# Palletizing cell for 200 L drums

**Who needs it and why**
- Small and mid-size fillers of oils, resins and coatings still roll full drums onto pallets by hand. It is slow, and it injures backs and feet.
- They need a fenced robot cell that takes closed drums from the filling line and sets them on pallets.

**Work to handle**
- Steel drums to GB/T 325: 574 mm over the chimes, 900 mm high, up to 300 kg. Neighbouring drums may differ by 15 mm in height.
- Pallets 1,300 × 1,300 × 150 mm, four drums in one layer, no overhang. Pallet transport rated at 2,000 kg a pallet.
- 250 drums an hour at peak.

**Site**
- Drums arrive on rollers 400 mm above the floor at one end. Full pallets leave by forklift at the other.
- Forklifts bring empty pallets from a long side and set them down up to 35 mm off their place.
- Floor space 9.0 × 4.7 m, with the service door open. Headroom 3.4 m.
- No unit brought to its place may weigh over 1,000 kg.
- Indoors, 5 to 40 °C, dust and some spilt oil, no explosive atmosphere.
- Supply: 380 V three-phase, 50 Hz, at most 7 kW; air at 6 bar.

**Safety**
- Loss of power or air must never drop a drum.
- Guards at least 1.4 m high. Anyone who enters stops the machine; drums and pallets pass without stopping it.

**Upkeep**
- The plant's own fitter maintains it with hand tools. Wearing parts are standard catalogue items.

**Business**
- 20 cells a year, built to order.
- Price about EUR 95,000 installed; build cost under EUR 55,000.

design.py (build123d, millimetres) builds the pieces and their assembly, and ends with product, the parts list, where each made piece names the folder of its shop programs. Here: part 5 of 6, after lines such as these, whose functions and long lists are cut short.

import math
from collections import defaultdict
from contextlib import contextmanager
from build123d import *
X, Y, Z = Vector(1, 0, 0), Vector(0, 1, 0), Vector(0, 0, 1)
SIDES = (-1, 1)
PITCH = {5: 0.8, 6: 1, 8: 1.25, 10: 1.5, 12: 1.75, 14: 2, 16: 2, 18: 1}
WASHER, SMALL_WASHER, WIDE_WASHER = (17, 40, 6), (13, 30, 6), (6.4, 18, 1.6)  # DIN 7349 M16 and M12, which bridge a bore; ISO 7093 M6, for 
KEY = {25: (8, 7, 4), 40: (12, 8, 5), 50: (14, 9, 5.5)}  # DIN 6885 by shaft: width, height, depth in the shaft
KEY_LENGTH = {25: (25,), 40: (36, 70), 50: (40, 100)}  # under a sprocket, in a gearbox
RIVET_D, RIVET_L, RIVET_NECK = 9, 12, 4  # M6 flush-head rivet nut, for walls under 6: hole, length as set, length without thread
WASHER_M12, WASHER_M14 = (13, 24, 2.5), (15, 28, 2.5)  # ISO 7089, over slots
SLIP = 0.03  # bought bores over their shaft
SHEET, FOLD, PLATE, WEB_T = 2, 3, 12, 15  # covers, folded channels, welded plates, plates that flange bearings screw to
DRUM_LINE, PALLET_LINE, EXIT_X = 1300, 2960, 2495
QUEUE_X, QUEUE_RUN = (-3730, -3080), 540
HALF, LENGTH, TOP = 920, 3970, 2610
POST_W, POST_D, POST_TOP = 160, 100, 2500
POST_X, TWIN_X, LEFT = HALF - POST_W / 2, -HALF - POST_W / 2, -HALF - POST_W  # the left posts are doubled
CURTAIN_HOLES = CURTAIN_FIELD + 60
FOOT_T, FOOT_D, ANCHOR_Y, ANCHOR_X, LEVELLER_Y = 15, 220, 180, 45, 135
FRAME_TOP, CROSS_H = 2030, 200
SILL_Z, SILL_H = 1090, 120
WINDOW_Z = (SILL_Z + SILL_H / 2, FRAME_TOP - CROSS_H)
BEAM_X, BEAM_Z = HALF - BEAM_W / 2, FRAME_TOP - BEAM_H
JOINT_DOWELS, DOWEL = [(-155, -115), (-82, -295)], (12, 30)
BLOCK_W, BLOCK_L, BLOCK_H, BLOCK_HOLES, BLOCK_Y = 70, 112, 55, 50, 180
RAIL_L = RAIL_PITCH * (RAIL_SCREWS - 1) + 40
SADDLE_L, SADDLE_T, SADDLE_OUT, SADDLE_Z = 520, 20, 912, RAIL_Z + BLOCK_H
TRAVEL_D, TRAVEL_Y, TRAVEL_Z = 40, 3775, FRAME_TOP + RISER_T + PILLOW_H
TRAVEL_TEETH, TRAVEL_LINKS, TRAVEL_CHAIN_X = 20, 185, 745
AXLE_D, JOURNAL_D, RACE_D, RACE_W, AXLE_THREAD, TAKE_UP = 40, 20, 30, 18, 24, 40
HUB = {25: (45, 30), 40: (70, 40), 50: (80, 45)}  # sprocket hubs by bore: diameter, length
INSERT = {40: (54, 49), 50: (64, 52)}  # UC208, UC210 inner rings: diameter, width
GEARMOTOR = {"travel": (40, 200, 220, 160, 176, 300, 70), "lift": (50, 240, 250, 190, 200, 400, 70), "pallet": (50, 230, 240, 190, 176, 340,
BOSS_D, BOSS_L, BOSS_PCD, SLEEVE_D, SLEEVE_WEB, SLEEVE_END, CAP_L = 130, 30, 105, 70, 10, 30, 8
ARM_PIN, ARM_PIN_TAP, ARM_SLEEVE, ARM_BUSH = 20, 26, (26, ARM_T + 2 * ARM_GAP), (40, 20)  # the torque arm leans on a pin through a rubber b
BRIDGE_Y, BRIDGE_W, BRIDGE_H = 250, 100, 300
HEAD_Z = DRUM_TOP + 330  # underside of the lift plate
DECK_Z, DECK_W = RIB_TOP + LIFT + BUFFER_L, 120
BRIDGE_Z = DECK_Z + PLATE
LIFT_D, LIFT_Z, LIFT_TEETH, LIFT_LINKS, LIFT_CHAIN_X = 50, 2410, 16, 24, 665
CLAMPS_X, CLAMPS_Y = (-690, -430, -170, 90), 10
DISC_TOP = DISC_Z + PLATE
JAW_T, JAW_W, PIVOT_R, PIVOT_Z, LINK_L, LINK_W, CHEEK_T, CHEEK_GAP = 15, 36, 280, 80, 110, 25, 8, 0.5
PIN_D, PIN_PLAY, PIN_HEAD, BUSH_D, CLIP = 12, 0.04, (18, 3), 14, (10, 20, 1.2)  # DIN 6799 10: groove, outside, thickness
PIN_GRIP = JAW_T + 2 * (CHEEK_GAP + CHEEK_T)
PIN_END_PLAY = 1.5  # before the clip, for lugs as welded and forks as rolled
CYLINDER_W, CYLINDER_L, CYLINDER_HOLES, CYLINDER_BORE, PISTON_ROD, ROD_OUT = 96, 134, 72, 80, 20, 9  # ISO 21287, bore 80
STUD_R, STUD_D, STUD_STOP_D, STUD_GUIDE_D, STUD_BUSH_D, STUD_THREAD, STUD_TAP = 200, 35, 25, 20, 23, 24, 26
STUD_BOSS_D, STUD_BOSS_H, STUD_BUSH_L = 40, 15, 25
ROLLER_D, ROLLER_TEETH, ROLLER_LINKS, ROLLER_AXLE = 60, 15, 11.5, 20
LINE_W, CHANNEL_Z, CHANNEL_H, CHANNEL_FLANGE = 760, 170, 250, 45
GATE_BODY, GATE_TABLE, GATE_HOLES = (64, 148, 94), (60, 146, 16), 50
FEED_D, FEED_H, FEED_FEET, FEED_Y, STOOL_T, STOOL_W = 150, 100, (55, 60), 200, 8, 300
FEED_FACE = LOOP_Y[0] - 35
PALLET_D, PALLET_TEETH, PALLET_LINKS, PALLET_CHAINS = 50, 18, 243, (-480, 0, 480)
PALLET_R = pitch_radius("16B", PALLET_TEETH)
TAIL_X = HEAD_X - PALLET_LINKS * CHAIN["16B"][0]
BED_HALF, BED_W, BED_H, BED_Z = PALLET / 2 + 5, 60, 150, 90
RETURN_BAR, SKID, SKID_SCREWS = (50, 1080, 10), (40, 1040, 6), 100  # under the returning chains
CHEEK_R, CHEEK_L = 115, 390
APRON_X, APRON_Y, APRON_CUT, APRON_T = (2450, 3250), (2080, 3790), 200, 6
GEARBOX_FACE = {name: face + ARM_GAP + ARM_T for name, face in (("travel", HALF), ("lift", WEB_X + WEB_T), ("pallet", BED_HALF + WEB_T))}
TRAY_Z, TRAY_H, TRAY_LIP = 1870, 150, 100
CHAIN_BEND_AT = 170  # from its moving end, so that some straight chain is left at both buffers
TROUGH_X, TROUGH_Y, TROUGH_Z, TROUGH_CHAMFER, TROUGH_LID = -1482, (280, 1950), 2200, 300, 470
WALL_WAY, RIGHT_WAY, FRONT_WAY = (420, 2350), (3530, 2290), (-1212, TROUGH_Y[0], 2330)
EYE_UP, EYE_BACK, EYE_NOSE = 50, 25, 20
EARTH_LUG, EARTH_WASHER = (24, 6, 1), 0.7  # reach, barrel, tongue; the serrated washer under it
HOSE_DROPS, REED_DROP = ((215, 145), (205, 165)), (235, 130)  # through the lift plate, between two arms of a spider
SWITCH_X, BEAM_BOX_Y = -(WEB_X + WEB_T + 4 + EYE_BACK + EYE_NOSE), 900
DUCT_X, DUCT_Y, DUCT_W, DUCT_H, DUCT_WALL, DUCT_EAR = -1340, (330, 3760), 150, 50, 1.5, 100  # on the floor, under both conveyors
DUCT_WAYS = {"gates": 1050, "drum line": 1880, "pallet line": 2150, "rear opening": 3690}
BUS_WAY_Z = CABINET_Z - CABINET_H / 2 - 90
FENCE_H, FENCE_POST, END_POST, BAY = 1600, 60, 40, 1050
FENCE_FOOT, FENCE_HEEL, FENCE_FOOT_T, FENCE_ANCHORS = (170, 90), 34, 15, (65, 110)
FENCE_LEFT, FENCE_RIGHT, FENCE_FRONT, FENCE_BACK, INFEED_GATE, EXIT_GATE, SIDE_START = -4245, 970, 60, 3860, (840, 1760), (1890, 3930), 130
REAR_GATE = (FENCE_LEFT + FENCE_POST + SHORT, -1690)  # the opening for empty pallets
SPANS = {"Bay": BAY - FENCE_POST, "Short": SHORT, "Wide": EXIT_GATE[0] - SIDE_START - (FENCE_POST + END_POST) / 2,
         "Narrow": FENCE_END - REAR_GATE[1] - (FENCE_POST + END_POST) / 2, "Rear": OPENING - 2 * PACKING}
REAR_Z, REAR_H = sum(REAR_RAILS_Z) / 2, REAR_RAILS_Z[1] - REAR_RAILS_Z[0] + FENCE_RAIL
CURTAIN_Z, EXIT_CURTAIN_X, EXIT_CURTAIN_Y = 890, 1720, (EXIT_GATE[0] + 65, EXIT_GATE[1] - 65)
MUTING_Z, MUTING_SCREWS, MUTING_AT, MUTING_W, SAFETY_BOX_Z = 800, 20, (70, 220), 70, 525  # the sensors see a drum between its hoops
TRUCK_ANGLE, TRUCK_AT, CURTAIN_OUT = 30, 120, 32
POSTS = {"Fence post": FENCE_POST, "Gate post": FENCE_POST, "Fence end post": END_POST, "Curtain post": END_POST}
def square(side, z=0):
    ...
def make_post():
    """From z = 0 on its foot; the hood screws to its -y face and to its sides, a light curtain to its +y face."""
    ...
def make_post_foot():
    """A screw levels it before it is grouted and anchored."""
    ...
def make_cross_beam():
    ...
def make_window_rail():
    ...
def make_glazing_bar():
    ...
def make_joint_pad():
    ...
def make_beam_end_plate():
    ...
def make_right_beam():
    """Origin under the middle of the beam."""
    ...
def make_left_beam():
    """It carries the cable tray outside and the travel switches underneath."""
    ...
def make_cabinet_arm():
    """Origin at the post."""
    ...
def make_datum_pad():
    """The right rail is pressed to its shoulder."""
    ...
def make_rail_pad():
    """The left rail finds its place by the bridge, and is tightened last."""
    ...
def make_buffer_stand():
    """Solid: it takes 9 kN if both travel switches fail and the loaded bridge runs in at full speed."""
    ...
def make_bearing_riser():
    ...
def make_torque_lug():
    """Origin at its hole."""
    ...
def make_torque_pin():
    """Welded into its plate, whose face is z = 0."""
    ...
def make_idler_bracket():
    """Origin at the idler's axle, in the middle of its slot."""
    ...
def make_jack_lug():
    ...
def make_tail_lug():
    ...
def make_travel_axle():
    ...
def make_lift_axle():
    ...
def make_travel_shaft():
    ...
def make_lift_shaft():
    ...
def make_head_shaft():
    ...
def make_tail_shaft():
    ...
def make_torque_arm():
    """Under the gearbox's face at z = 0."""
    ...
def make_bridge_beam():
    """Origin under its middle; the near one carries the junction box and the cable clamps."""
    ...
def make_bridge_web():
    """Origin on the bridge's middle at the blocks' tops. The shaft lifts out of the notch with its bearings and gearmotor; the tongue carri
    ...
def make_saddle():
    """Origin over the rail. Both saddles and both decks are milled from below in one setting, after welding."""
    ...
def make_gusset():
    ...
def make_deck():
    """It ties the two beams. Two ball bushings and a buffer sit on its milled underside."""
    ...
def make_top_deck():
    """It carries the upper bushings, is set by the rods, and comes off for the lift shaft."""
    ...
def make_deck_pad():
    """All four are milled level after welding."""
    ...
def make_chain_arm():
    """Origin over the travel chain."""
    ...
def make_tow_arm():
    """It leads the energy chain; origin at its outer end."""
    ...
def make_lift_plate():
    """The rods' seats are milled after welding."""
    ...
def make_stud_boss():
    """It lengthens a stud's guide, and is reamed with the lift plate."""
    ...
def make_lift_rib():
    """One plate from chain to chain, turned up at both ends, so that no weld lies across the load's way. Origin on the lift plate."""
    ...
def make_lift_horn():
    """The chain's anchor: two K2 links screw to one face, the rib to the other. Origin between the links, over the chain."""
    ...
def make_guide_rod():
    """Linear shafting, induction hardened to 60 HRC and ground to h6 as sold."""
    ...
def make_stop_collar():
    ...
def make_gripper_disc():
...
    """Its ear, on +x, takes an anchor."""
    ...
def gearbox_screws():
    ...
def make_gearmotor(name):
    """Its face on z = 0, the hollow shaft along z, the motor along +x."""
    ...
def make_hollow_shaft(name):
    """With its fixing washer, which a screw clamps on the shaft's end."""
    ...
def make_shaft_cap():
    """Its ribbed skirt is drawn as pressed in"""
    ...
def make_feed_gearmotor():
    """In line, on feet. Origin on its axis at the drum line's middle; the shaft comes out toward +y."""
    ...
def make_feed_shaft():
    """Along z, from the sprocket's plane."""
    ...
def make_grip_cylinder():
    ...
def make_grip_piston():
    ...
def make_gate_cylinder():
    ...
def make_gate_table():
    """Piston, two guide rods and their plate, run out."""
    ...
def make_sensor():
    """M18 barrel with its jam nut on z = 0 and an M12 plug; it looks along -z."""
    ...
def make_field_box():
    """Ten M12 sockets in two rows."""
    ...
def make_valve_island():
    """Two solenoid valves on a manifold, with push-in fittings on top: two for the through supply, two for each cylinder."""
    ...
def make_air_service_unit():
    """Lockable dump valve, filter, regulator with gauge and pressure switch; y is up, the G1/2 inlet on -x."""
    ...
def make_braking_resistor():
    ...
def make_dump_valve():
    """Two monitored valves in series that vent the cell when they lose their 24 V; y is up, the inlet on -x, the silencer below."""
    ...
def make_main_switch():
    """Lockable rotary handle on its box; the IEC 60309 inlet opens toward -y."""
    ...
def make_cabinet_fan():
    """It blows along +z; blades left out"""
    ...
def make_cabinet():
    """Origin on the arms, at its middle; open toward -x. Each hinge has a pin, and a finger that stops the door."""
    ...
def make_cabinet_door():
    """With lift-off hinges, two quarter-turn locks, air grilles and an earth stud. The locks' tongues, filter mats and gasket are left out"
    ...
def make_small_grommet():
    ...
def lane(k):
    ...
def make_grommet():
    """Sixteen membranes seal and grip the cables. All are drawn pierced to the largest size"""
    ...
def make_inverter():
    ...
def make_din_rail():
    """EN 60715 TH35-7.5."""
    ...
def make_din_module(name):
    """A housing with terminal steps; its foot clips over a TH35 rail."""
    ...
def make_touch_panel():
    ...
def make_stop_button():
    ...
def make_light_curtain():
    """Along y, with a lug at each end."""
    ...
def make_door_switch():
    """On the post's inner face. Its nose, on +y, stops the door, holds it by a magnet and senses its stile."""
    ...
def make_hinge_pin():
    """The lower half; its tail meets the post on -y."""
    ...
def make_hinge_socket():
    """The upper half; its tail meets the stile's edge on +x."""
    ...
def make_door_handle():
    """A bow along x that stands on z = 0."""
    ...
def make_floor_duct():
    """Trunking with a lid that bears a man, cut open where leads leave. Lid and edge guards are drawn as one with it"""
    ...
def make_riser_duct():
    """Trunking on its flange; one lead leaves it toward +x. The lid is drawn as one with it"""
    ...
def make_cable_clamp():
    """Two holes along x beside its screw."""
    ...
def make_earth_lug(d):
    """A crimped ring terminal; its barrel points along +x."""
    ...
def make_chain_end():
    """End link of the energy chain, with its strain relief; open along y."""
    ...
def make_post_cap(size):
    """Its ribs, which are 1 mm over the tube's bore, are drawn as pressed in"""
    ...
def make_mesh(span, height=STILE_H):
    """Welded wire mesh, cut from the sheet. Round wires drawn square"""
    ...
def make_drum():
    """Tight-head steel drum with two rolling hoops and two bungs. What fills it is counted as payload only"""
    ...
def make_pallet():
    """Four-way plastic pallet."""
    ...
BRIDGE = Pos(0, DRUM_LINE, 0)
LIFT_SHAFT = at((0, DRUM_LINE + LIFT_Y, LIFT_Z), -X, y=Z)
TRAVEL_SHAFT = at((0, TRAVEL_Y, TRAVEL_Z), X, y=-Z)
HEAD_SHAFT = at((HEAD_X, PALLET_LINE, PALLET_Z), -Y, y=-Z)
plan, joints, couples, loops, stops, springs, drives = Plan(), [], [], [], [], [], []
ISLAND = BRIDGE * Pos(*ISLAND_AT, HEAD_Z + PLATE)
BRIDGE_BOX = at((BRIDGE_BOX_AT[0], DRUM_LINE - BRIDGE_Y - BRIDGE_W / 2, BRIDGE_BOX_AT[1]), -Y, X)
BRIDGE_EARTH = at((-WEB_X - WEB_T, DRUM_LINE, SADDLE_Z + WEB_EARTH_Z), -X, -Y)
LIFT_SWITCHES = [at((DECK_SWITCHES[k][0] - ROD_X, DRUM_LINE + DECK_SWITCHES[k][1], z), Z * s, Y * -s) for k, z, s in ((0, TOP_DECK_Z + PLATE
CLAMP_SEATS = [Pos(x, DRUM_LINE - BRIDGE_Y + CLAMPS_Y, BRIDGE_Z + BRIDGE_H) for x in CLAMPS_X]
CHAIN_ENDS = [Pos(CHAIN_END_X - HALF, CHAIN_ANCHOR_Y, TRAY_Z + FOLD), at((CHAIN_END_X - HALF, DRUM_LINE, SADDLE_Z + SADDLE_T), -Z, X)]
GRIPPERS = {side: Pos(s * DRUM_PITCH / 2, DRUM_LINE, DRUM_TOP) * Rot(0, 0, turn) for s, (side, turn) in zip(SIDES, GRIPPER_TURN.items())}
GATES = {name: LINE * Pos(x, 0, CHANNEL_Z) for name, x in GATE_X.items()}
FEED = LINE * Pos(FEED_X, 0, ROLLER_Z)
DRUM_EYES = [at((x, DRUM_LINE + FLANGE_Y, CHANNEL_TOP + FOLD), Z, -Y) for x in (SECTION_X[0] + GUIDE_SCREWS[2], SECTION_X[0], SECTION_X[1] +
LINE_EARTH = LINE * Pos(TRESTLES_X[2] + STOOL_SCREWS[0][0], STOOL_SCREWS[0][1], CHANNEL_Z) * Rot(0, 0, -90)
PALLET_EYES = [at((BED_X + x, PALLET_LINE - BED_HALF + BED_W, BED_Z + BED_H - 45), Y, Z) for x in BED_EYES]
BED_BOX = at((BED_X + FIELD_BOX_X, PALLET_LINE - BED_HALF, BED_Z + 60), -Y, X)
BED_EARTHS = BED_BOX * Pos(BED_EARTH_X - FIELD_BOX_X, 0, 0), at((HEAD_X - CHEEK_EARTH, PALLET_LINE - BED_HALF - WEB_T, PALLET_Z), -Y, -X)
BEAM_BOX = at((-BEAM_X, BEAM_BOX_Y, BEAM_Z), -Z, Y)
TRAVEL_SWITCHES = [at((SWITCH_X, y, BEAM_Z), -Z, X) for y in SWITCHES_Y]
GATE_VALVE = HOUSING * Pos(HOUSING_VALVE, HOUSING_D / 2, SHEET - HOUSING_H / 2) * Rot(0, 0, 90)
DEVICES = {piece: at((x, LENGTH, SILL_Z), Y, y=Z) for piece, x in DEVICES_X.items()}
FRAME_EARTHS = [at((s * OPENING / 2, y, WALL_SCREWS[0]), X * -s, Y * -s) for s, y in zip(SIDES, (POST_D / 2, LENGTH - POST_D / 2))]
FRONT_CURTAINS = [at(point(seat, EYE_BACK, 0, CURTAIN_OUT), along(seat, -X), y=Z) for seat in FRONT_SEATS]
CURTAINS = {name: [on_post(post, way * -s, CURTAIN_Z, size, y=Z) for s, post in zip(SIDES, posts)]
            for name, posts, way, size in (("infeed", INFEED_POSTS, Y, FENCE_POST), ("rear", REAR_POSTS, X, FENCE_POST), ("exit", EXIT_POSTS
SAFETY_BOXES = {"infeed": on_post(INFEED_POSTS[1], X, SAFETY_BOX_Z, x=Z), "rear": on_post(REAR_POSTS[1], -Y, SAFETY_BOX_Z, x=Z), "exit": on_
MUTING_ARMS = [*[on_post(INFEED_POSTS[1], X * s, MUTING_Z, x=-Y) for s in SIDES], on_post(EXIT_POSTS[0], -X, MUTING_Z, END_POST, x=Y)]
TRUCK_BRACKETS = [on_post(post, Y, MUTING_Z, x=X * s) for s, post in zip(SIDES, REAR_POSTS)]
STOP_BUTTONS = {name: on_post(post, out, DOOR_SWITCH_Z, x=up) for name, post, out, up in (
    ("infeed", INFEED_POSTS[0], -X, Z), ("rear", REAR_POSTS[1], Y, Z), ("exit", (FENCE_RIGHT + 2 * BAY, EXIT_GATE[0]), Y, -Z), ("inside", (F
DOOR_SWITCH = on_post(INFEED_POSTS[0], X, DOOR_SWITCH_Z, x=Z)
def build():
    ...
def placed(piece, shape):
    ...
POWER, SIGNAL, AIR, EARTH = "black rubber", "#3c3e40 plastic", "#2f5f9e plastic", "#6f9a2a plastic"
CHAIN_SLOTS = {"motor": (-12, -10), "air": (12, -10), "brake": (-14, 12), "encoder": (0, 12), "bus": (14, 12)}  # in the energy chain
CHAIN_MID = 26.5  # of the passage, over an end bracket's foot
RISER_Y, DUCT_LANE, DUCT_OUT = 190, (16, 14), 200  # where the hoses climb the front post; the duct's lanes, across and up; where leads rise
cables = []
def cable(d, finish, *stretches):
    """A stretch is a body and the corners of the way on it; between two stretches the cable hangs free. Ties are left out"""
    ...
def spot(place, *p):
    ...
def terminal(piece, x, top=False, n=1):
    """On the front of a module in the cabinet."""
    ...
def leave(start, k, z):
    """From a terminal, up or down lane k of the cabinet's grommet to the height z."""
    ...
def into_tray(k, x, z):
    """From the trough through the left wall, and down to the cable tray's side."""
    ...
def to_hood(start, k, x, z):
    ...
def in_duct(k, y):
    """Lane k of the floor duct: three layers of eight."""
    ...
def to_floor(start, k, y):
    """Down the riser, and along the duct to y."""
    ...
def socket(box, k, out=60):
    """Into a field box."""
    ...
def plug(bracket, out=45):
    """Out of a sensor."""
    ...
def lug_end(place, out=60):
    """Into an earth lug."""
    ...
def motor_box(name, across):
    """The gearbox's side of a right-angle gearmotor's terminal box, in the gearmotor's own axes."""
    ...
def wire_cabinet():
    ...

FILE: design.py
def wire_gantry():
    fixed, moving = CHAIN_ENDS
    lift, travel = LIFT_SHAFT * Pos(0, 0, GEARBOX_FACE["lift"]), TRAVEL_SHAFT * Pos(0, 0, GEARBOX_FACE["travel"])
    front, level = DRUM_LINE - BRIDGE_Y - 200, SADDLE_Z + 105

    def loop(x, z):
        """The energy chain's bend."""
        low, high = spot(fixed, x, 0, CHAIN_MID + z), spot(moving, x, CHAIN_BEND_AT, CHAIN_MID + z)
        r = (high.Z - low.Z) / 2
        return [("bridge", p, p + way) for p, way in ((high - Z * (2 * r), -Y), (high - Vector(0, r, r), Z), (high, Y))]

    def to_bridge(slot, d, finish, start, k, *onward, free=()):
        """Along the tray, through the energy chain and back over its tow arm."""
        x, z = CHAIN_SLOTS[slot]
        wall, height = LEFT + 32, TRAY_Z + TRAY_H - 8 - 13 * list(CHAIN_SLOTS).index(slot)
        way = [*start, *into_tray(k, wall, height)[1:]] if isinstance(start, list) else to_hood(start, k, wall, height)
        turn, back = spot(fixed, x, 200, CHAIN_MID + z), spot(moving, x, -130, CHAIN_MID + z)
        cable(d, finish, ("frame", *way, (wall, turn.Y, height), turn, spot(fixed, x, -45, CHAIN_MID + z)), *loop(x, z), ("bridge", spot(moving, x, 45, CHAIN_MID + z), back, (back.X, back.Y, level + z), *onward), *free)

    for slot, d, start, k, across in (("motor", 12, terminal("Inverter", 25, n=2), 2, 20), ("brake", 6, terminal("Brake contactor", 0, True, 2), 9, -10)):
        end = spot(lift, *motor_box("lift", across))
        to_bridge(slot, d, POWER, start, k, end + Y * 70, end)
    end = spot(lift, *motor_box("lift", -30))
    cable(4, EARTH, ("bridge", end, end + Y * 45, *lug_end(BRIDGE_EARTH, 35)))
    _, length, _, width, _, motor, offset = GEARMOTOR["lift"]
    cap = spot(lift, length / 2 + 0.96 * motor, -offset - 32, BOSS_L + width / 2)
    to_bridge("encoder", 7, SIGNAL, terminal("Inverter", 12, True, 2), 10, (cap.X - 70, cap.Y + 120, level), (cap.X, cap.Y, level), cap)
    to_bridge("bus", 7, SIGNAL, terminal("Controller", -40, True), 14, (-BEAM_X, DRUM_LINE - 100, level - 30), (-BEAM_X, front, level - 30), *socket(BRIDGE_BOX, 0, 100))

    def to_lift(hole, x):
        """Through the clamps on the near beam, and down between the beams."""
        y, z = CLAMP_SEATS[0].position.Y + hole, BRIDGE_Z + BRIDGE_H + 14
        return [(CLAMPS_X[0] - 80, front + 60, z), (CLAMPS_X[0] - 80, y, z), (x, y, z), (x, DRUM_LINE - 130, z), (x, DRUM_LINE - 130, z - 90)]

    # The hose and the lead that hang down to the lift are coiled, and take up its stroke. Drawn straight
    hole, outlet, inlet = Vector(*FRONT_WAY), spot(GATE_VALVE, 17, -35, 79), spot(ISLAND, 17, 0, 79)
    into_trough = [outlet, outlet + Z * 70, outlet + Vector(0, 90, 70), hole + Vector(-6, -40, 0), (hole.X - 6, WALL_WAY[0] + lane(6)[1], WALL_WAY[1] + lane(6)[0])]
    to_bridge("air", 10, AIR, into_trough, 6, (-BEAM_X - 15, DRUM_LINE - 100, level - 40), (-BEAM_X - 15, front + 60, level - 40),
              *to_lift(-18, CLAMPS_X[-1] + 80), free=[("lift", inlet + Z * 30, inlet)])
    coil = spot(ISLAND, 30, 45, 48)
    cable(7, SIGNAL, ("bridge", *socket(BRIDGE_BOX, 5, 100)[::-1], *to_lift(-36, CLAMPS_X[-1] + 100)), ("lift", coil + X * 50 + Z * 90, coil + X * 50, coil))
    upper, lower = (plug(place) for place in LIFT_SWITCHES)
    down = upper[1] + X * 100
    cable(5, SIGNAL, ("bridge", *upper, down, (down.X, down.Y - 110, down.Z - 100), (down.X, down.Y - 110, DECK_Z - 20), (down.X, front + 50, DECK_Z - 20), *socket(BRIDGE_BOX, 4)))
    cable(5, SIGNAL, ("bridge", lower[0], (lower[0].X, front + 50, lower[0].Z), *socket(BRIDGE_BOX, 3)))
    for s, (side, place) in zip(SIDES, GRIPPERS.items()):
        for k, z in enumerate((15, CYLINDER_L - 15)):
            valve, port, out = spot(ISLAND, 17 * s, 35 * SIDES[k], 79), spot(place, 0, CYLINDER_W / 2 + 14, DISC_TOP + z), spot(place, 0, CYLINDER_W / 2 + 50 + 12 * k, DISC_TOP + z)
            window = spot(BRIDGE, s * HOSE_DROPS[k][0], HOSE_DROPS[k][1], HEAD_Z)
            cable(8, AIR, ("lift", valve, valve + Z * 60, window + Z * 150, window - Z * 10), (f"{side} gripper", out + Z * 60, out, port))
        reed, window, inputs = spot(place, CYLINDER_W / 2 - 4, 15, DISC_TOP + CYLINDER_L / 2), spot(BRIDGE, s * REED_DROP[0], REED_DROP[1], HEAD_Z), spot(ISLAND, 35 * s, 20, 15)
        out, beside = (spot(place, CYLINDER_W / 2 + 27, y, DISC_TOP + CYLINDER_L / 2) for y in (15, 65))
        cable(4, SIGNAL, ("lift", inputs, (window.X, window.Y, inputs.Z), window - Z * 10), (f"{side} gripper", beside + Z * 50, beside, out, reed))
    cable(44, POWER, ("frame", spot(fixed, 0, -46, CHAIN_MID), spot(fixed, 0, -60, CHAIN_MID)), *loop(0, 0), ("bridge", spot(moving, 0, 60, CHAIN_MID), spot(moving, 0, 46, CHAIN_MID)))  # the energy chain

    def to_travel(n, d, finish, start, k, end):
        """Along the tray, past the rear posts, over the cross beam and out through the right wall."""
        x, z, y, over = LEFT + 18, TRAY_Z + 9 + 12 * n, LENGTH - POST_D - 10 - 12 * n, RIGHT_WAY[1] - 60 + 12 * n
        hole = Vector(HALF + 18, RIGHT_WAY[0] + 11 * (n - 1), RIGHT_WAY[1])
        beam = [(s * (POST_X - 200), LENGTH - POST_D / 2 - 12 * n, FRAME_TOP + 6) for s in SIDES]
        cable(d, finish, ("frame", *to_hood(start, k, x, z), (x, y, z), (x, y, over), (beam[0][0] - 60, y, over), *beam, (beam[1][0] + 60, y, over), (hole.X - 100, y - 100, hole.Z), hole - X * 100, hole, hole - Z * 100, (hole.X, min(hole.Y, end.Y), end.Z), end))

    for n, d, start, k in ((1, 10, terminal("Inverter", 25, n=3), 1), (2, 6, terminal("Brake contactor", 0, True, 3), 8)):
        to_travel(n, d, POWER, start, k, spot(travel, *motor_box("travel", -40)) - Y * (80 - 14 * n))
    end, wall = spot(travel, *motor_box("travel", -40)) - Y * 25, Vector(HALF + 30, RIGHT_WAY[0], RIGHT_WAY[1] + 14)
    cable(4, EARTH, ("frame", end, (wall.X + 25, wall.Y + 25, end.Z - 15), (wall.X, wall.Y - 20, end.Z), (wall.X, wall.Y - 20, wall.Z - 100), wall, wall - X * 95, wall + Vector(-95, 200, 0), *lug_end(FRAME_EARTHS[1], 90)))
    _, length, _, width, _, motor, offset = GEARMOTOR["travel"]
    to_travel(0, 7, SIGNAL, terminal("Inverter", 12, True, 3), 5, spot(travel, length / 2 + 0.95 * motor, -offset, BOSS_L + width / 2 - 32))

    under = BEAM_Z - 110
    way = leave(terminal("Safety relay", 30), 15, BUS_WAY_Z)
    cable(7, SIGNAL, ("frame", *way, (LEFT + 90, way[-1][1], BUS_WAY_Z), (LEFT + 90, way[-1][1], under), *socket(BEAM_BOX, 0, 70)))
    for k, place in enumerate(TRAVEL_SWITCHES):
        start = plug(place, 45 + 10 * k)
        cable(5, SIGNAL, ("frame", *start, (start[1].X, start[1].Y - 80, under + 10), (start[1].X, BEAM_BOX_Y + 130, under + 10), *socket(BEAM_BOX, 9 - k)))

    # The gates' valves in the round-ended housing
    coil = spot(GATE_VALVE, 17, -55, 48)
    cable(5, SIGNAL, ("frame", *leave(terminal("Controller", 10, True), 12, hole.Z), hole + Vector(8, 60, 0), hole + Vector(8, -50, 0), coil + X * 45, coil))
    for n, gate in enumerate(GATES.values()):
        for k, z in enumerate((20, 70)):
            valve, port, x = spot(GATE_VALVE, 17 - 34 * n, 35 * k, 79), spot(gate, -GATE_BODY[0] / 2 - 14, 0, z), LEFT - 30 - 12 * (k + 2 * n)
            lane_in, lane_out, up = in_duct(16 + k + 2 * n, RISER_Y - 12 * k), in_duct(16 + k + 2 * n, DUCT_WAYS["gates"] + 12 * k), 95 + 15 * n
            rise = [(port.X - 250, lane_out.Y, z) for z in (lane_out.Z, port.Z)]
            cable(8, AIR, ("frame", valve, valve + Z * up, valve + Vector(0, 80 + 40 * n, up), (x, lane_in.Y, TROUGH_Z), (x, lane_in.Y, lane_in.Z), lane_in, lane_out, *rise, port - X * 100, port))


def in_channel(s, z, *xs):
    """Inside a channel of the drum line."""
    return [(x, DRUM_LINE + s * (LINE_W / 2 + FOLD + 9), CHANNEL_Z + z) for x in xs]


def on_bed(s, z, *xs):
    """Along the outside of a beam of the pallet line."""
    return [(x, PALLET_LINE + s * (BED_HALF + 6), BED_Z + z) for x in xs]


def branch(start, k, way, run):
    """Out through a side of the duct, and up to the height of a run."""
    x, _, z = run[0]
    lead = to_floor(start, k, DUCT_WAYS[way] + 8 * (k % 8 - 3.5))
    out = Vector(DUCT_X + math.copysign(DUCT_OUT, x - DUCT_X), lead[-1].Y, lead[-1].Z)
    return [*lead, out, (out.X, out.Y, z), *run]


def wire_floor():
    box = spot(FEED, 40, FEED_FACE - 270, FEED_D / 2 + 6)
    cable(10, POWER, ("frame", *branch(terminal("Inverter", 25, n=1), 3, "drum line", in_channel(1, 16, DUCT_X + 450, box.X + 90)), box + X * 90, box))
    _, length, _, width, d, motor, offset = GEARMOTOR["pallet"]
    box = spot(HEAD_SHAFT, length / 2 + 0.3 * motor + 45, d / 2 + 8 - offset, GEARBOX_FACE["pallet"] + BOSS_L + width / 2)
    cable(10, POWER, ("frame", *branch(terminal("Inverter", 25, n=4), 0, "pallet line", on_bed(-1, 40, DUCT_X + 450, box.X - 250)), box - X * 100, box))
    cable(4, EARTH, ("frame", box + Y * 30, box + Vector(-110, 30, 0), *lug_end(BED_EARTHS[1], 40)))
    cable(7, SIGNAL, ("frame", *branch(terminal("Controller", -40), 11, "pallet line", socket(BED_BOX, 4))))
    for k, place in enumerate(DRUM_EYES):
        out, into = plug(place), socket(BED_BOX, 3 - k)
        x, toward = into[0].X, math.copysign(100, into[0].X - out[1].X)
        run = in_channel(1, 26 + 6 * k, out[1].X + toward / 2, x - toward)
        a, b = in_duct(16 + k, DUCT_WAYS["drum line"] - 8 * k), in_duct(16 + k, DUCT_WAYS["pallet line"] - 8 * k)
        cable(5, SIGNAL, ("frame", *out, out[1] - Z * 120, *run, (x, a.Y, run[1][2]), (x, a.Y, a.Z), a, b, (x, b.Y, b.Z), (x, b.Y, into[0].Z), *into))
    for k, place in enumerate(PALLET_EYES):
        out, into = plug(place, 110), socket(BED_BOX, 9 - k)
        toward = math.copysign(100, into[0].X - out[1].X)
        run = on_bed(-1, 10 + 6 * k, out[1].X + toward, into[0].X - 3.5 * toward)
        cable(5, SIGNAL, ("frame", *out, (out[1].X, run[0][1] - 20, out[1].Z), *run, into[0] - X * (0.8 * toward), *into))
    panel, button, switch, dump, air = DEVICES.values()

    def to_device(n, lead, *end):
        """From the duct's far end under the rear panel, up beside the post and under the window rail."""
        x, y, z, floor = POST_W / 2 - POST_X + 15 + 15 * n, LENGTH - 18, SILL_Z - SILL_H / 2 - 50 - 20 * n, lead[-1].Z
        return [*lead, (x, lead[-1].Y, floor), (x, y, floor), (x, y, z), (end[0].X - 150, y, z), (end[0].X, end[0].Y, z), *end]

    leads = ((7, SIGNAL, terminal("Controller", -20), 10, [spot(panel, 0, -60, 30)]), (7, SIGNAL, terminal("Safety relay", 24), 9, [spot(button, 0, -40, 30)]),
             (14, POWER, terminal("Circuit breaker", 0, True), 2, [spot(switch, -38, -60, 30)]), (5, SIGNAL, terminal("Safety relay", 18), 7, [spot(dump, x, 110, 35) for x in (165, 40)]),
             (5, SIGNAL, terminal("Controller", 0), 1, [spot(air, x, 105, 35) for x in (-140, -60)]))
    for n, (d, finish, start, k, end) in enumerate(leads):
        cable(d, finish, ("frame", *to_device(n, to_floor(start, k, DUCT_WAYS["rear opening"] + 30 - 12 * n), *end)))
    supply, x, lane_in = spot(GATE_VALVE, -17, -35, 79), LEFT - 85, in_duct(21, RISER_Y + 20)
    to_valves = [supply, supply + Z * 120, supply + Vector(0, 150, 120), (x, lane_in.Y, TROUGH_Z), (x, lane_in.Y, lane_in.Z), lane_in, in_duct(21, DUCT_WAYS["rear opening"] - 15)]
    cable(12, AIR, ("frame", *to_device(len(leads), to_valves, spot(dump, 130, 50, 35), spot(dump, 62, 50, 35))))
    cable(12, AIR, ("frame", spot(dump, -62, 50, 35), spot(air, 77, 50, 35)))
    cable(6, EARTH, ("frame", *branch(terminal("Terminal block", 35), 12, "pallet line", lug_end(BED_EARTHS[0], 86))))
    cable(6, EARTH, ("frame", *branch(terminal("Terminal block", 50), 8, "gates", lug_end(LINE_EARTH))))


def curtain_end(place, s, out=60):
    """Out of a light curtain's lower or upper end."""
    return [spot(place, 0, s * (CURTAIN_HOLES / 2 - 20 + k), 22) for k in (0, out)]


def button_plug(name, s=1):
    """Out of either side of a stop button's box."""
    return [spot(STOP_BUTTONS[name], 0, 25 + s * k, 30) for k in (65, 100)]


def wire_guards():
    def to_box(name, k, *way, d=5):
        """Up or down before the sockets of a safety box, and into one."""
        into, last = socket(SAFETY_BOXES[name], k, 45 + 6 * (k % 5)), Vector(way[-1])
        cable(d, SIGNAL, ("frame", *way, (into[0].X, into[0].Y, last.Z), *into))

    def muting(place, z):
        """Down from a muting sensor's angled plug."""
        return [spot(place, EYE_BACK - 44, 0, z) - Z * k for k in (7, 90 + z / 10)]

    # Infeed. The latch post's leads cross under the conveyor's end
    to_box("infeed", 0, *branch(terminal("Safety relay", -12), 4, "drum line", in_channel(1, 52, DUCT_X - 450, FENCE_LEFT + 400)), d=7)
    near, far = CURTAINS["infeed"]
    to_box("infeed", 1, *curtain_end(far, -1))
    switch, button = [spot(DOOR_SWITCH, x, 0, 22) for x in (-45, -120)], button_plug("infeed")
    for k, start in enumerate((curtain_end(near, -1), switch, button), 2):
        x = FENCE_LEFT + 70 + 6 * k
        to_box("infeed", k, *start, (start[1].X, start[1].Y, 4), (x, INFEED_GATE[0] + 220, 4), (x, INFEED_GATE[1] + 70, 4), (x, INFEED_GATE[1] + 70, 300))
    for k, z in enumerate(MUTING_AT):
        outer, inner = (muting(place, z) for place in MUTING_ARMS[:2])
        x, y, low = FENCE_LEFT + 70, INFEED_GATE[1] + 90, 70 + 8 * k
        to_box("infeed", 5 + k, *outer, (outer[1].X, outer[1].Y, low), (outer[1].X, y, low), (x, y, low), (x, y, 320))
        to_box("infeed", 7 + k, *inner)

    # Rear opening. The far post's leads run along the pallet line
    to_box("rear", 0, *branch(terminal("Safety relay", -6), 6, "rear opening", [(REAR_GATE[1] + 60, FENCE_BACK - 140, 300)]), d=7)
    seat, way = truck_seat(TRUCK_AT)
    trucks = [[spot(place, *(seat - way * k)) for k in (50, 78)] for place in TRUCK_BRACKETS]
    for k, start in enumerate((curtain_end(CURTAINS["rear"][0], -1), trucks[0]), 1):
        run = on_bed(1, 40 + 6 * k, TAIL_X + CHEEK_L + 60, REAR_GATE[1] - 200)
        to_box("rear", k, *start, (start[1].X, start[1].Y, 60), (start[1].X, FENCE_BACK - 160, 60), (run[0][0] - 150, FENCE_BACK - 160, run[0][2]), *run)
    to_box("rear", 3, *curtain_end(CURTAINS["rear"][1], -1))
    for k, start in ((5, trucks[1]), (6, button_plug("rear"))):
        to_box("rear", k, *start, (start[1].X, start[1].Y, 100), (start[1].X, FENCE_BACK - 100, 100))

    # Exit
    x, y = EXIT_CURTAIN_X - 220, EXIT_CURTAIN_Y[0] + 100
    run = on_bed(-1, 34, DUCT_X + 500, x - 100)
    to_box("exit", 0, *branch(terminal("Safety relay", 0), 5, "pallet line", run), (x, run[1][1] - 60, 4), (x, y, 4), (x, y, 200), d=7)
    near, far = (curtain_end(place, -1) for place in CURTAINS["exit"])
    to_box("exit", 1, *near)
    to_box("exit", 2, *far, (x + 20, far[1].Y, far[1].Z), (x + 20, far[1].Y, 3), (x + 20, y, 3), (x + 20, y, 210))
    for k, z in enumerate(MUTING_AT):
        to_box("exit", 9 - k, *muting(MUTING_ARMS[2], z))
    start, y = button_plug("exit"), EXIT_GATE[0] + FENCE_POST / 2 + 6
    to_box("exit", 7, *start, (start[1].X, y, 660), (EXIT_CURTAIN_X - 60, y, 660))

    # The open front, and the stop button inside the fence
    receiver, sender = FRONT_CURTAINS
    end, lead = curtain_end(receiver, -1, 38), to_floor(terminal("Safety relay", 6), 14, DUCT_Y[0] - 60)
    cable(6, SIGNAL, ("frame", *lead, (end[1].X, lead[-1].Y, end[1].Z), *end[::-1]))
    over = [[*start, start[1] - X * (130 * s), (start[1].X - 130 * s, POST_D - 20, WINDOW_Z[0] + 4)] for s, place in zip(SIDES, FRONT_CURTAINS) for start in [curtain_end(place, 1, 90)]]
    cable(6, SIGNAL, ("frame", *over[0], *over[1][::-1]))
    end, lead = button_plug("inside", -1), to_floor(terminal("Safety relay", 12), 13, FENCE_FRONT + 70)
    cable(5, SIGNAL, ("frame", *lead, (end[1].X, end[1].Y, lead[-1].Z), *end[::-1]))


def wiring():
    wire_cabinet()
    wire_gantry()
    wire_floor()
    wire_guards()
    return cables


if __name__ == "__main__":
    build()
    assembly = Compound(children=[
        *placed("Post", make_post()),  # Post
        *placed("Cross beam", make_cross_beam()),  # Cross beam
        *placed("Window rail", make_window_rail()),  # Window rail
        *placed("Glazing bar", make_glazing_bar()),  # Glazing bar
        *placed("Post foot", make_post_foot()),  # Post foot
        *placed("Joint pad", make_joint_pad()),  # Joint pad
        *placed("Cabinet arm", make_cabinet_arm()),  # Cabinet arm
        *placed("Left beam", make_left_beam()),  # Left beam
        *placed("Beam end plate", make_beam_end_plate()),  # Beam end plate
        *placed("Rail pad", make_rail_pad()),  # Rail pad
        *placed("Datum pad", make_datum_pad()),  # Datum pad
        *placed("Bearing riser", make_bearing_riser()),  # Bearing riser
        *placed("Idler bracket", make_idler_bracket()),  # Idler bracket
        *placed("Jack lug", make_jack_lug()),  # Jack lug
        *placed("Right beam", make_right_beam()),  # Right beam
        *placed("Torque lug", make_torque_lug()),  # Torque lug
        *placed("Torque pin", make_torque_pin()),  # Torque pin
        *placed("Rail", make_rail()),  # Rail
        *placed("Guide block", make_guide_block()),  # Guide block
        *placed("Buffer stand", make_buffer_stand()),  # Buffer stand
        *placed("Buffer", make_buffer()),  # Buffer
        *placed("Bridge beam", make_bridge_beam()),  # Bridge beam
        *placed("Bridge web", make_bridge_web()),  # Bridge web
        *placed("Deck", make_deck()),  # Deck
        *placed("Deck pad", make_deck_pad()),  # Deck pad
        *placed("Top deck", make_top_deck()),  # Top deck
        *placed("Saddle", make_saddle()),  # Saddle
        *placed("Gusset", make_gusset()),  # Gusset
        *placed("Chain arm", make_chain_arm()),  # Chain arm
        *placed("Tow arm", make_tow_arm()),  # Tow arm
        *placed("Ball bushing", make_ball_bushing()),  # Ball bushing
        *placed("Lift shaft", make_lift_shaft()),  # Lift shaft
        *placed("Key 50 short", make_key(50, KEY_LENGTH[50][0])),  # Key 50 short
        *placed("Lift sprocket", make_sprocket("16B", LIFT_TEETH, LIFT_D)),  # Lift sprocket
        *placed("Flange bearing", make_flange_bearing()),  # Flange bearing
        *placed("Inner ring 50", make_inner_ring(50)),  # Inner ring 50
        *placed("Lift axle", make_lift_axle()),  # Lift axle
        *placed("Idler race", make_ring(JOURNAL_D, RACE_D, RACE_W)),  # Idler race
        *placed("Lift idler", make_idler("16B", LIFT_TEETH)),  # Lift idler
        *placed("Thick washer", make_ring(*WASHER)),  # Thick washer
        *placed("Small washer", make_ring(*SMALL_WASHER)),  # Small washer
        *placed("Sensor bracket", make_sensor_bracket()),  # Sensor bracket
        *placed("Limit switch", make_sensor()),  # Limit switch
        *placed("Lift plate", make_lift_plate()),  # Lift plate
        *placed("Stud boss", make_stud_boss()),  # Stud boss
        *placed("Lift rib", make_lift_rib()),  # Lift rib
        *placed("Lift horn", make_lift_horn()),  # Lift horn
        *placed("Stud bush", make_ring(STUD_GUIDE_D, STUD_BUSH_D, STUD_BUSH_L)),  # Stud bush
        *placed("Valve island", make_valve_island()),  # Valve island
        *placed("Guide rod", make_guide_rod()),  # Guide rod
        *placed("Stop collar", make_stop_collar()),  # Stop collar
        *placed("Lift chain", make_chain("16B", LIFT_TEETH, LIFT_LINKS)),  # Lift chain
        *placed("Lift attachment", make_attachment("16B")),  # Lift attachment
        *placed("Rivet nut", make_rivet_nut()),  # Rivet nut
        *placed("Field box", make_field_box()),  # Field box
        *placed("Safety box", make_field_box()),  # Safety box
        *placed("Cable clamp", make_cable_clamp()),  # Cable clamp
        *placed("Earth lug M6", make_earth_lug(6)),  # Earth lug M6
        *placed("Earth lug M8", make_earth_lug(8)),  # Earth lug M8
        *placed("Lock washer M6", make_ring(6.4, 11, EARTH_WASHER)),  # Lock washer M6
        *placed("Lock washer M8", make_ring(8.4, 15, EARTH_WASHER)),  # Lock washer M8
        *placed("Energy chain end", make_chain_end()),  # Energy chain end
        *placed("Key 50 long", make_key(50, KEY_LENGTH[50][1])),  # Key 50 long
        *placed("Lift gearmotor", make_gearmotor("lift")),  # Lift gearmotor
        *placed("Lift hollow shaft", make_hollow_shaft("lift")),  # Lift hollow shaft
        *placed("Torque arm", make_torque_arm()),  # Torque arm
        *placed("Torque bush", make_ring(ARM_SLEEVE[0], *ARM_BUSH)),  # Torque bush
        *placed("Bush sleeve", make_ring(ARM_PIN + SLIP, *ARM_SLEEVE)),  # Bush sleeve
        *placed("Shaft cap", make_shaft_cap()),  # Shaft cap
        *placed("Travel shaft", make_travel_shaft()),  # Travel shaft
        *placed("Key 40 short", make_key(40, KEY_LENGTH[40][0])),  # Key 40 short
        *placed("Travel sprocket", make_sprocket("12B", TRAVEL_TEETH, TRAVEL_D)),  # Travel sprocket
        *placed("Pillow block", make_pillow_block()),  # Pillow block
        *placed("Inner ring 40", make_inner_ring(40)),  # Inner ring 40
        *placed("Travel axle", make_travel_axle()),  # Travel axle
        *placed("Travel idler", make_idler("12B", TRAVEL_TEETH)),  # Travel idler
        *placed("Travel chain", make_chain("12B", TRAVEL_TEETH, TRAVEL_LINKS)),  # Travel chain
        *placed("Travel attachment", make_attachment("12B")),  # Travel attachment
        *placed("Gripper disc", make_gripper_disc()),  # Gripper disc
        *placed("Jaw lug", make_jaw_lug()),  # Jaw lug
        *placed("Grip cylinder", make_grip_cylinder()),  # Grip cylinder
        *placed("Grip piston", make_grip_piston()),  # Grip piston
        *placed("Centring pad", make_centring_pad()),  # Centring pad
        *placed("Spider", make_spider()),  # Spider
        *placed("Pivot bush", make_ring(PIN_D, BUSH_D, JAW_T)),  # Pivot bush
        *placed("Jaw", make_jaw()),  # Jaw
        *placed("Pivot pin", make_pivot_pin()),  # Pivot pin
        *placed("Link", make_link()),  # Link
        *placed("Hanger stud", make_hanger_stud()),  # Hanger stud
        *placed("Float spring", make_float_spring()),  # Float spring
        *placed("Trestle", make_trestle()),  # Trestle
        *placed("Foot lug", make_foot_lug()),  # Foot lug
        *placed("Levelling foot", make_levelling_foot()),  # Levelling foot
        *placed("Gate cylinder", make_gate_cylinder()),  # Gate cylinder
        *placed("Gate table", make_gate_table()),  # Gate table
        *placed("Gate blade", make_gate_blade()),  # Gate blade
        *placed("Roller channel", make_roller_channel()),  # Roller channel
        *placed("Motor stool", make_motor_stool()),  # Motor stool
        *placed("Feed gearmotor", make_feed_gearmotor()),  # Feed gearmotor
        *placed("Feed shaft", make_feed_shaft()),  # Feed shaft
        *placed("Key 25 short", make_key(25, KEY_LENGTH[25][0])),  # Key 25 short
        *placed("Feed sprocket", make_sprocket("08B", ROLLER_TEETH, 25)),  # Feed sprocket
        *placed("Roller axle", make_roller_axle()),  # Roller axle
        *placed("Roller", make_roller()),  # Roller
        *placed("Roller chain", make_chain("08B", ROLLER_TEETH, ROLLER_LINKS)),  # Roller chain
        *placed("Chain guard", make_chain_guard()),  # Chain guard
        *placed("Side guide", make_side_guide()),  # Side guide
        *placed("Near entry guide", make_near_entry_guide()),  # Near entry guide
        *placed("Far entry guide", make_far_entry_guide()),  # Far entry guide
        *placed("Photo-eye", make_sensor()),  # Photo-eye
        *placed("Drum stop", make_drum_stop()),  # Drum stop
        *placed("Stop plate", make_stop_plate()),  # Stop plate
        *placed("Apron", make_apron()),  # Apron

        *placed("Bed beam", make_bed_beam()),  # Bed beam
        *placed("Bed tie", make_bed_tie()),  # Bed tie
        *placed("Chain track", make_chain_track()),  # Chain track
        *placed("Pallet kerb", make_pallet_kerb()),  # Pallet kerb
        *placed("Head cheek", make_head_cheek()),  # Head cheek
        *placed("Pallet stop", make_pallet_stop()),  # Pallet stop
        *placed("Tail cheek", make_tail_cheek()),  # Tail cheek
        *placed("Tail lug", make_tail_lug()),  # Tail lug
        *placed("Pallet guide", make_pallet_guide()),  # Pallet guide
        *placed("Backstop", make_backstop()),  # Backstop
        *placed("Guard rest", make_guard_rest()),  # Guard rest
        *placed("Return bar", make_return_bar()),  # Return bar
        *placed("Return skid", make_return_skid()),  # Return skid
        *placed("Wear strip", make_wear_strip()),  # Wear strip
        *placed("Head shaft", make_head_shaft()),  # Head shaft
        *placed("Pallet sprocket", make_sprocket("16B", PALLET_TEETH, PALLET_D)),  # Pallet sprocket
        *placed("Tail shaft", make_tail_shaft()),  # Tail shaft
        *placed("Pallet chain", make_chain("16B", PALLET_TEETH, PALLET_LINKS)),  # Pallet chain
        *placed("End guard", make_end_guard()),  # End guard
        *placed("Tail guard", make_tail_guard()),  # Tail guard
        *placed("Guard ear", make_guard_ear()),  # Guard ear
        *placed("Pallet gearmotor", make_gearmotor("pallet")),  # Pallet gearmotor
        *placed("Pallet hollow shaft", make_hollow_shaft("pallet")),  # Pallet hollow shaft
        *placed("Floor duct", make_floor_duct()),  # Floor duct
        *placed("Riser duct", make_riser_duct()),  # Riser duct
        *placed("Cable tray", make_cable_tray()),  # Cable tray
        *placed("Left wall", make_left_wall()),  # Left wall
        *placed("Wall rim", make_wall_rim()),  # Wall rim
        *placed("Skirt", make_skirt()),  # Skirt
        *placed("Side band", make_side_band()),  # Side band
        *placed("Right wall", make_right_wall()),  # Right wall
        *placed("Window", make_window()),  # Window
        *placed("Wide washer", make_ring(*WIDE_WASHER)),  # Wide washer
        *placed("End cover", make_end_cover()),  # End cover
        *placed("Left band", make_left_band()),  # Left band
        *placed("Middle band", make_middle_band()),  # Middle band
        *placed("Right band", make_right_band()),  # Right band
        *placed("Cover strap", make_cover_strap()),  # Cover strap
        *placed("Rear window", make_window()),  # Rear window
        *placed("Key 40 long", make_key(40, KEY_LENGTH[40][1])),  # Key 40 long
        *placed("Travel gearmotor", make_gearmotor("travel")),  # Travel gearmotor
        *placed("Travel hollow shaft", make_hollow_shaft("travel")),  # Travel hollow shaft
        *placed("Housing rim", make_housing_rim()),  # Housing rim
        *placed("Housing face", make_housing_face()),  # Housing face
        *placed("Grommet", make_grommet()),  # Grommet
        *placed("Small grommet", make_small_grommet()),  # Small grommet
        *placed("Cabinet", make_cabinet()),  # Cabinet
        *placed("Backplate", make_backplate()),  # Backplate
        *placed("Inverter", make_inverter()),  # Inverter
        *placed("DIN rail", make_din_rail()),  # DIN rail
        *placed("Circuit breaker", make_din_module("Circuit breaker")),  # Circuit breaker
        *placed("Line contactor", make_din_module("Line contactor")),  # Line contactor
        *placed("Control breaker", make_din_module("Control breaker")),  # Control breaker
        *placed("Power supply", make_din_module("Power supply")),  # Power supply
        *placed("Brake contactor", make_din_module("Brake contactor")),  # Brake contactor
        *placed("Controller", make_din_module("Controller")),  # Controller
        *placed("Safety relay", make_din_module("Safety relay")),  # Safety relay
        *placed("Terminal block", make_din_module("Terminal block")),  # Terminal block
        *placed("Cabinet door", make_cabinet_door()),  # Cabinet door
        *placed("Cabinet fan", make_cabinet_fan()),  # Cabinet fan
        *placed("Trough", make_trough()),  # Trough
        *placed("Trough front", make_trough_front()),  # Trough front
        *placed("Braking resistor", make_braking_resistor()),  # Braking resistor
        *placed("Touch panel", make_touch_panel()),  # Touch panel
        *placed("Stop button", make_stop_button()),  # Stop button
        *placed("Main switch", make_main_switch()),  # Main switch
        *placed("Air service unit", make_air_service_unit()),  # Air service unit
        *placed("Dump valve", make_dump_valve()),  # Dump valve
        *placed("Curtain bracket", make_curtain_bracket()),  # Curtain bracket
        *placed("Light curtain", make_light_curtain()),  # Light curtain
        *placed("Fence foot", make_fence_foot()),  # Fence foot
        *placed("Fence post", make_fence_post()),  # Fence post
        *placed("Fence post cap", make_post_cap(FENCE_POST)),  # Fence post cap
        *placed("Fence end post", make_fence_end_post()),  # Fence end post
        *placed("Gate post", make_gate_post()),  # Gate post
        *placed("Curtain post", make_curtain_post()),  # Curtain post
        *placed("Fence end post cap", make_post_cap(END_POST)),  # Fence end post cap
        *placed("Stile", make_stile()),  # Stile
        *placed("Bay rail", make_bay_rail()),  # Bay rail
        *placed("Bay mesh", make_mesh(SPANS["Bay"])),  # Bay mesh
        *placed("Short rail", make_short_rail()),  # Short rail
        *placed("Short mesh", make_mesh(SPANS["Short"])),  # Short mesh
        *placed("Wide rail", make_wide_rail()),  # Wide rail
        *placed("Wide mesh", make_mesh(SPANS["Wide"])),  # Wide mesh
        *placed("Narrow rail", make_narrow_rail()),  # Narrow rail
        *placed("Narrow mesh", make_mesh(SPANS["Narrow"])),  # Narrow mesh
        *placed("Rear stile", make_rear_stile()),  # Rear stile
        *placed("Rear rail", make_rear_rail()),  # Rear rail
        *placed("Rear mesh", make_mesh(SPANS["Rear"], REAR_H)),  # Rear mesh
        *placed("Door switch", make_door_switch()),  # Door switch
        *placed("Hinge pin", make_hinge_pin()),  # Hinge pin
        *placed("Hinge socket", make_hinge_socket()),  # Hinge socket
        *placed("Door handle", make_door_handle()),  # Door handle
        *placed("Door stop", make_door_stop()),  # Door stop
        *placed("Muting arm", make_muting_arm()),  # Muting arm
        *placed("Muting sensor", make_sensor()),  # Muting sensor
        *placed("Truck bracket", make_truck_bracket()),  # Truck bracket
        *placed("Truck sensor", make_sensor()),  # Truck sensor
        *placed("Drum", make_drum()),  # Drum
        *placed("Pallet", make_pallet()),  # Pallet
        *placed("Anchor M10", make_anchor(10, APRON_T)),  # Anchor M10
        *placed("Anchor M12", make_anchor(12, FENCE_FOOT_T)),  # Anchor M12
        *placed("Anchor M16", make_anchor(16, FOOT_T)),  # Anchor M16
        *placed("Button screw M6x12", make_button_screw(6, 12)),  # Button screw M6x12
        *placed("Button screw M6x16", make_button_screw(6, 16)),  # Button screw M6x16
        *placed("Button screw M6x20", make_button_screw(6, 20)),  # Button screw M6x20
        *placed("Cap screw M6x12", make_cap_screw(6, 12)),  # Cap screw M6x12
        *placed("Cap screw M6x16", make_cap_screw(6, 16)),  # Cap screw M6x16
        *placed("Cap screw M6x20", make_cap_screw(6, 20)),  # Cap screw M6x20
        *placed("Cap screw M6x25", make_cap_screw(6, 25)),  # Cap screw M6x25
        *placed("Cap screw M6x40", make_cap_screw(6, 40)),  # Cap screw M6x40
        *placed("Cap screw M8x12", make_cap_screw(8, 12)),  # Cap screw M8x12
        *placed("Cap screw M8x16", make_cap_screw(8, 16)),  # Cap screw M8x16
        *placed("Cap screw M8x20", make_cap_screw(8, 20)),  # Cap screw M8x20
        *placed("Cap screw M8x30", make_cap_screw(8, 30)),  # Cap screw M8x30
        *placed("Cap screw M10x20", make_cap_screw(10, 20)),  # Cap screw M10x20
        *placed("Cap screw M10x25", make_cap_screw(10, 25)),  # Cap screw M10x25
        *placed("Cap screw M10x35", make_cap_screw(10, 35)),  # Cap screw M10x35
        *placed("Cap screw M12x30", make_cap_screw(12, 30)),  # Cap screw M12x30
        *placed("Cap screw M12x35", make_cap_screw(12, 35)),  # Cap screw M12x35
        *placed("Cap screw M12x100", make_cap_screw(12, 100)),  # Cap screw M12x100
        *placed("Cap screw M16x30", make_cap_screw(16, 30)),  # Cap screw M16x30
        *placed("Cap screw M16x40", make_cap_screw(16, 40)),  # Cap screw M16x40
        *placed("Clip", make_clip()),  # Clip
        *placed("Countersunk screw M6x16", make_countersunk_screw(6, 16)),  # Countersunk screw M6x16
        *placed("Countersunk screw M6x25", make_countersunk_screw(6, 25)),  # Countersunk screw M6x25
        *placed("Countersunk screw M8x20", make_countersunk_screw(8, 20)),  # Countersunk screw M8x20
        *placed("Dowel", make_dowel()),  # Dowel
        *placed("Hex bolt M8x16", make_hex_bolt(8, 16)),  # Hex bolt M8x16
        *placed("Hex bolt M8x20", make_hex_bolt(8, 20)),  # Hex bolt M8x20
        *placed("Hex bolt M10x20", make_hex_bolt(10, 20)),  # Hex bolt M10x20
        *placed("Hex bolt M12x25", make_hex_bolt(12, 25)),  # Hex bolt M12x25
        *placed("Hex bolt M12x30", make_hex_bolt(12, 30)),  # Hex bolt M12x30
        *placed("Hex bolt M12x90", make_hex_bolt(12, 90)),  # Hex bolt M12x90
        *placed("Hex bolt M12x120", make_hex_bolt(12, 120)),  # Hex bolt M12x120
        *placed("Hex bolt M14x30", make_hex_bolt(14, 30)),  # Hex bolt M14x30
        *placed("Hex bolt M14x45", make_hex_bolt(14, 45)),  # Hex bolt M14x45
        *placed("Hex bolt M14x50", make_hex_bolt(14, 50)),  # Hex bolt M14x50
        *placed("Hex bolt M16x30", make_hex_bolt(16, 30)),  # Hex bolt M16x30
        *placed("Hex bolt M16x40", make_hex_bolt(16, 40)),  # Hex bolt M16x40
        *placed("Lock nut M12", make_nut(12, 3.6)),  # Lock nut M12
        *placed("Lock nut M16", make_nut(16, 4.8)),  # Lock nut M16
        *placed("Nut M6", make_nut(6)),  # Nut M6
        *placed("Nut M8", make_nut(8)),  # Nut M8
        *placed("Nut M12", make_nut(12)),  # Nut M12
        *placed("Nut M14", make_nut(14)),  # Nut M14
        *placed("Nut M16", make_nut(16)),  # Nut M16
        *placed("Set screw M8x10", make_set_screw(8, 10)),  # Set screw M8x10
        *placed("Set screw M12x60", make_set_screw(12, 60)),  # Set screw M12x60
        *placed("Washer M12", make_ring(*WASHER_M12)),  # Washer M12
        *placed("Washer M14", make_ring(*WASHER_M14)),  # Washer M14
    ])

    S235, DC01, STEEL, GREY, YELLOW, ZINC = "mild steel S235", "steel DC01", "steel", "#44464a paint", "#e0a010 paint", "zinc steel"

    def made(material, finish, *names):
        return {name: {"folder": name.lower().replace(" ", "_"), "material": material, "finish": finish} for name in names}

    def bought(name, material, finish, grams=None, threads=(), **words):
        return {"bought": name, "material": material, "finish": finish, **({"grams": grams} if grams else {}), **({"threads": list(threads)} if threads else {}), **words}

    def tapped(d, starts, way, depth, male=False):
        return [{"male": male, "d": d, "pitch": PITCH[d], "from": list(Vector(p)), "to": list(Vector(p) + way * depth)} for p in starts]

    def sprocket(chain, count, d):
        return bought(f"sprocket {chain}-1, {count} teeth, hardened, bore {d} with keyway", STEEL, "blackened steel", threads=tapped(8, [(d / 2, 0, hub_screw(d))], X, (HUB[d][0] - d) / 2))

    def gearmotor(title, name, kg):
        return {f"{title} gearmotor": bought(name, "aluminium A380", "#8e918c paint", 1000 * kg, tapped(8, gearbox_screws(), Z, 16)), f"{title} hollow shaft": bought(name, STEEL, "steel")}

    def feed(share):
        return {"drum feed": round(math.degrees(share * QUEUE_RUN / (ROLLER_D / 2))), **{f"queued drum {n}": share * QUEUE_RUN for n in (1, 2, 3)}}

    def shift(way):
        return {"pallet feed": round(math.degrees(way / PALLET_R)), "full pallet": way}

    STANDARDS = {"Hex bolt": "ISO4017", "Cap screw": "ISO4762", "Button screw": "ISO7380", "Countersunk screw": "ISO10642", "Set screw": "ISO4026", "Nut": "ISO4032", "Lock nut": "ISO7040", "Washer": "ISO7089"}
    PILLOW, FLANGE = "pillow block bearing UCP208", "flange bearing UCF210"
    ROLLER, FEED_MOTOR = "accumulating conveyor roller 60 x 760 with sealed bearings and friction-coupled twin 08B sprocket", "helical gear motor 0.55 kW 380 V, 30:1"
    GRIP, GUIDED = "compact air cylinder ISO 21287 80 x 80 with two reed switches", "guided air cylinder 50 x 50 with slide bearings"
    BUSH, ENCLOSURE = "rubber-metal bush 20 x 40 x 20, inner sleeve 26", "steel enclosure 600 x 1200 x 400 with hinged door, two locks, air grilles and earth studs"
    DEVICE, DARK = "ABS", "#2a2b2d plastic"
    BARREL = tapped(18, [(0, 0, 0)], -Z, EYE_NOSE, True)

    product = {
        "name": "Gantry drum palletizer",
        "yearly": 20,
        "pieces": {
            **made(S235, GREY, "Post", "Post foot", "Cross beam", "Window rail", "Glazing bar", "Joint pad", "Beam end plate", "Left beam", "Right beam", "Cabinet arm",
                   "Rail pad", "Datum pad", "Buffer stand", "Bearing riser", "Torque lug", "Torque pin", "Idler bracket", "Jack lug", "Torque arm", "Wall rim", "Cover strap"),
            **made(S235, "#55584f paint", "Bridge beam", "Bridge web", "Saddle", "Gusset", "Deck", "Deck pad", "Top deck", "Chain arm", "Tow arm", "Lift plate", "Stud boss", "Lift rib", "Lift horn"),
            **made(S235, GREY, "Roller channel", "Side guide", "Near entry guide", "Far entry guide", "Drum stop", "Stop plate", "Trestle", "Foot lug", "Motor stool", "Chain guard",
                   "Bed beam", "Bed tie", "Chain track", "Return bar", "Pallet kerb", "Head cheek", "Tail cheek", "Tail lug", "Pallet stop", "Pallet guide", "Backstop",
                   "End guard", "Tail guard", "Guard ear", "Guard rest", "Apron"),
            **made(S235, ZINC, "Gripper disc", "Jaw lug", "Link", "Spider", "Gate blade", "Sensor bracket", "Curtain bracket"),
            **made(DC01, GREY, "Left wall", "Right wall", "End cover", "Skirt", "Cable tray", "Trough", "Trough front", "Housing rim", "Housing face"),
            **made(DC01, YELLOW, "Side band", "Middle band", "Left band", "Right band"),
            **made(S235, YELLOW, *POSTS, "Fence foot", *[f"{kind} rail" for kind in SPANS], "Stile", "Rear stile", "Door stop", "Muting arm", "Truck bracket"),
            **made("steel C45", "steel", "Travel shaft", "Lift shaft", "Head shaft", "Tail shaft"),
            **made("steel C45", "blackened steel", "Travel axle", "Lift axle", "Stop collar", "Hanger stud"),
            **made("alloy steel 42CrMo4", "blackened steel", "Jaw"),
            **made("hardened shaft steel", "steel", "Guide rod"),
            **made("spring steel", "blackened steel", "Float spring"),
            **made("galvanised steel DX51D", ZINC, "Backplate"),
            **made("PA6", "white plastic", "Centring pad"),
            **made("HDPE", "#202422 plastic", "Wear strip"),
            **made("PC", "#4a4c46 plastic", "Window"),
            "Rear window": {"folder": "window", "material": "PC", "finish": "#4a4c46 plastic"},
            **{name: {"bought": f"{STANDARDS[kind]} {size}"} for name in plan.places for kind, _, size in [name.rpartition(" ")] if kind in STANDARDS},
            "Thick washer": bought("thick washer DIN 7349 17 x 40 x 6", STEEL, ZINC),
            "Small washer": bought("thick washer DIN 7349 13 x 30 x 6", STEEL, ZINC),
            "Wide washer": bought("wide washer ISO 7093 6.4 x 18 x 1.6", STEEL, ZINC),
            "Rivet nut": bought("rivet nut M6, flush head, knurled", STEEL, ZINC, threads=tapped(6, [(0, 0, -RIVET_NECK)], -Z, RIVET_L - RIVET_NECK)),
            "Dowel": {"bought": f"ISO2338 {DOWEL[0]}x{DOWEL[1]}"},
            "Clip": {"bought": f"DIN6799 {CLIP[0]}"},
            "Pivot pin": bought(f"hinge pin {PIN_D} with head, hardened and ground, {PIN_GRIP + PIN_END_PLAY} to its groove for a DIN 6799 clip", STEEL, "steel"),
            "Return skid": bought(f"polyethylene flat bar {SKID[0]} x {SKID[2]}, sawn to {SKID[1]} and drilled", "HDPE", "#202422 plastic"),
            **{f"Anchor M{d}": bought(f"wedge anchor M{d} with washer and nut", STEEL, ZINC) for d in (10, 12, 16)},
            **{f"Key {d} {kind}": bought(f"parallel key DIN 6885 A {KEY[d][0]} x {KEY[d][1]} x {length}", STEEL, "steel") for d in KEY for kind, length in zip(("short", "long"), KEY_LENGTH[d])},
            "Rail": bought(f"profile rail HGR35 x {RAIL_L}", STEEL, "steel"),
            "Guide block": bought("linear guide block HGH35CA", STEEL, "steel", threads=tapped(8, square(BLOCK_HOLES, BLOCK_H), -Z, 12)),
            "Buffer": bought("polyurethane buffer 50 x 40, M10 stud", "TPU", "#c9a227 plastic", threads=tapped(10, [(0, 0, 0)], -Z, 10, True)),
            "Ball bushing": bought("flanged linear ball bushing LMF40LUU", STEEL, "steel"),
            "Pillow block": bought(PILLOW, "cast iron", "#27503a paint"),
            "Flange bearing": bought(FLANGE, "cast iron", "#27503a paint"),
            **{f"Inner ring {d}": bought(name, STEEL, "steel", threads=tapped(8, [(d / 2, 0, insert_screw(d))], X, (INSERT[d][0] - d) / 2)) for d, name in ((40, PILLOW), (50, FLANGE))},
            "Travel sprocket": sprocket("12B", TRAVEL_TEETH, TRAVEL_D),
            "Lift sprocket": sprocket("16B", LIFT_TEETH, LIFT_D),
            "Pallet sprocket": sprocket("16B", PALLET_TEETH, PALLET_D),
            "Feed sprocket": sprocket("08B", ROLLER_TEETH, 25),
            **{name: bought("idler sprocket with sealed ball bearing, bore 20", STEEL, "blackened steel") for name in ("Travel idler", "Lift idler", "Idler race")},
            "Travel chain": bought("roller chain 12B-1", STEEL, "blackened steel"),
            "Lift chain": bought("roller chain 16B-1", STEEL, "blackened steel"),
            "Pallet chain": bought("roller chain 16B-1, straight side plates", STEEL, "blackened steel"),
            "Roller chain": bought("roller chain 08B-1", STEEL, "blackened steel"),
            "Travel attachment": bought("K2 attachment link plate 12B-1", STEEL, "blackened steel"),
            "Lift attachment": bought("K2 attachment link plate 16B-1", STEEL, "blackened steel"),
            "Roller": bought(ROLLER, STEEL, ZINC),
            "Roller axle": bought(ROLLER, STEEL, ZINC, threads=[t for s in SIDES for t in tapped(10, [(0, 0, s * LINE_W / 2)], Z * -s, 22)]),
            "Levelling foot": bought("levelling foot 80, M16, with anchor ear", STEEL, "blackened steel", threads=tapped(16, [(0, 0, 32)], Z, 108, True)),
            "Pivot bush": bought("wrapped bronze bush 12 x 14 x 15", "phosphor bronze", "bronze"),
            "Stud bush": bought("wrapped bronze bush 20 x 23 x 25", "phosphor bronze", "bronze"),
            **gearmotor("Travel", "right-angle gear motor 1.1 kW 380 V, 15:1, with brake and encoder, hollow shaft 40", 36),
            **gearmotor("Lift", "right-angle gear motor 2.2 kW 380 V, 45:1, with 20 N m brake and absolute encoder, hollow shaft 50", 62),
            **gearmotor("Pallet", "right-angle gear motor 1.1 kW 380 V, 75:1, hollow shaft 50", 50),
            "Shaft cap": bought("hollow shaft cover cap 70", "PP", DARK),
            "Torque bush": bought(BUSH, "rubber NR", "black rubber"),
            "Bush sleeve": bought(BUSH, STEEL, ZINC),
            "Feed gearmotor": bought(FEED_MOTOR, "aluminium A380", "#b4b6b0 paint", 19000),
            "Feed shaft": bought(FEED_MOTOR, STEEL, "steel"),
            "Grip cylinder": bought(GRIP, "aluminium 6063-T6", "aluminium", threads=tapped(10, square(CYLINDER_HOLES), Z, 19)),
            "Grip piston": bought(GRIP, STEEL, "chrome", threads=tapped(12, [(0, 0, CYLINDER_L + ROD_OUT)], -Z, 20)),
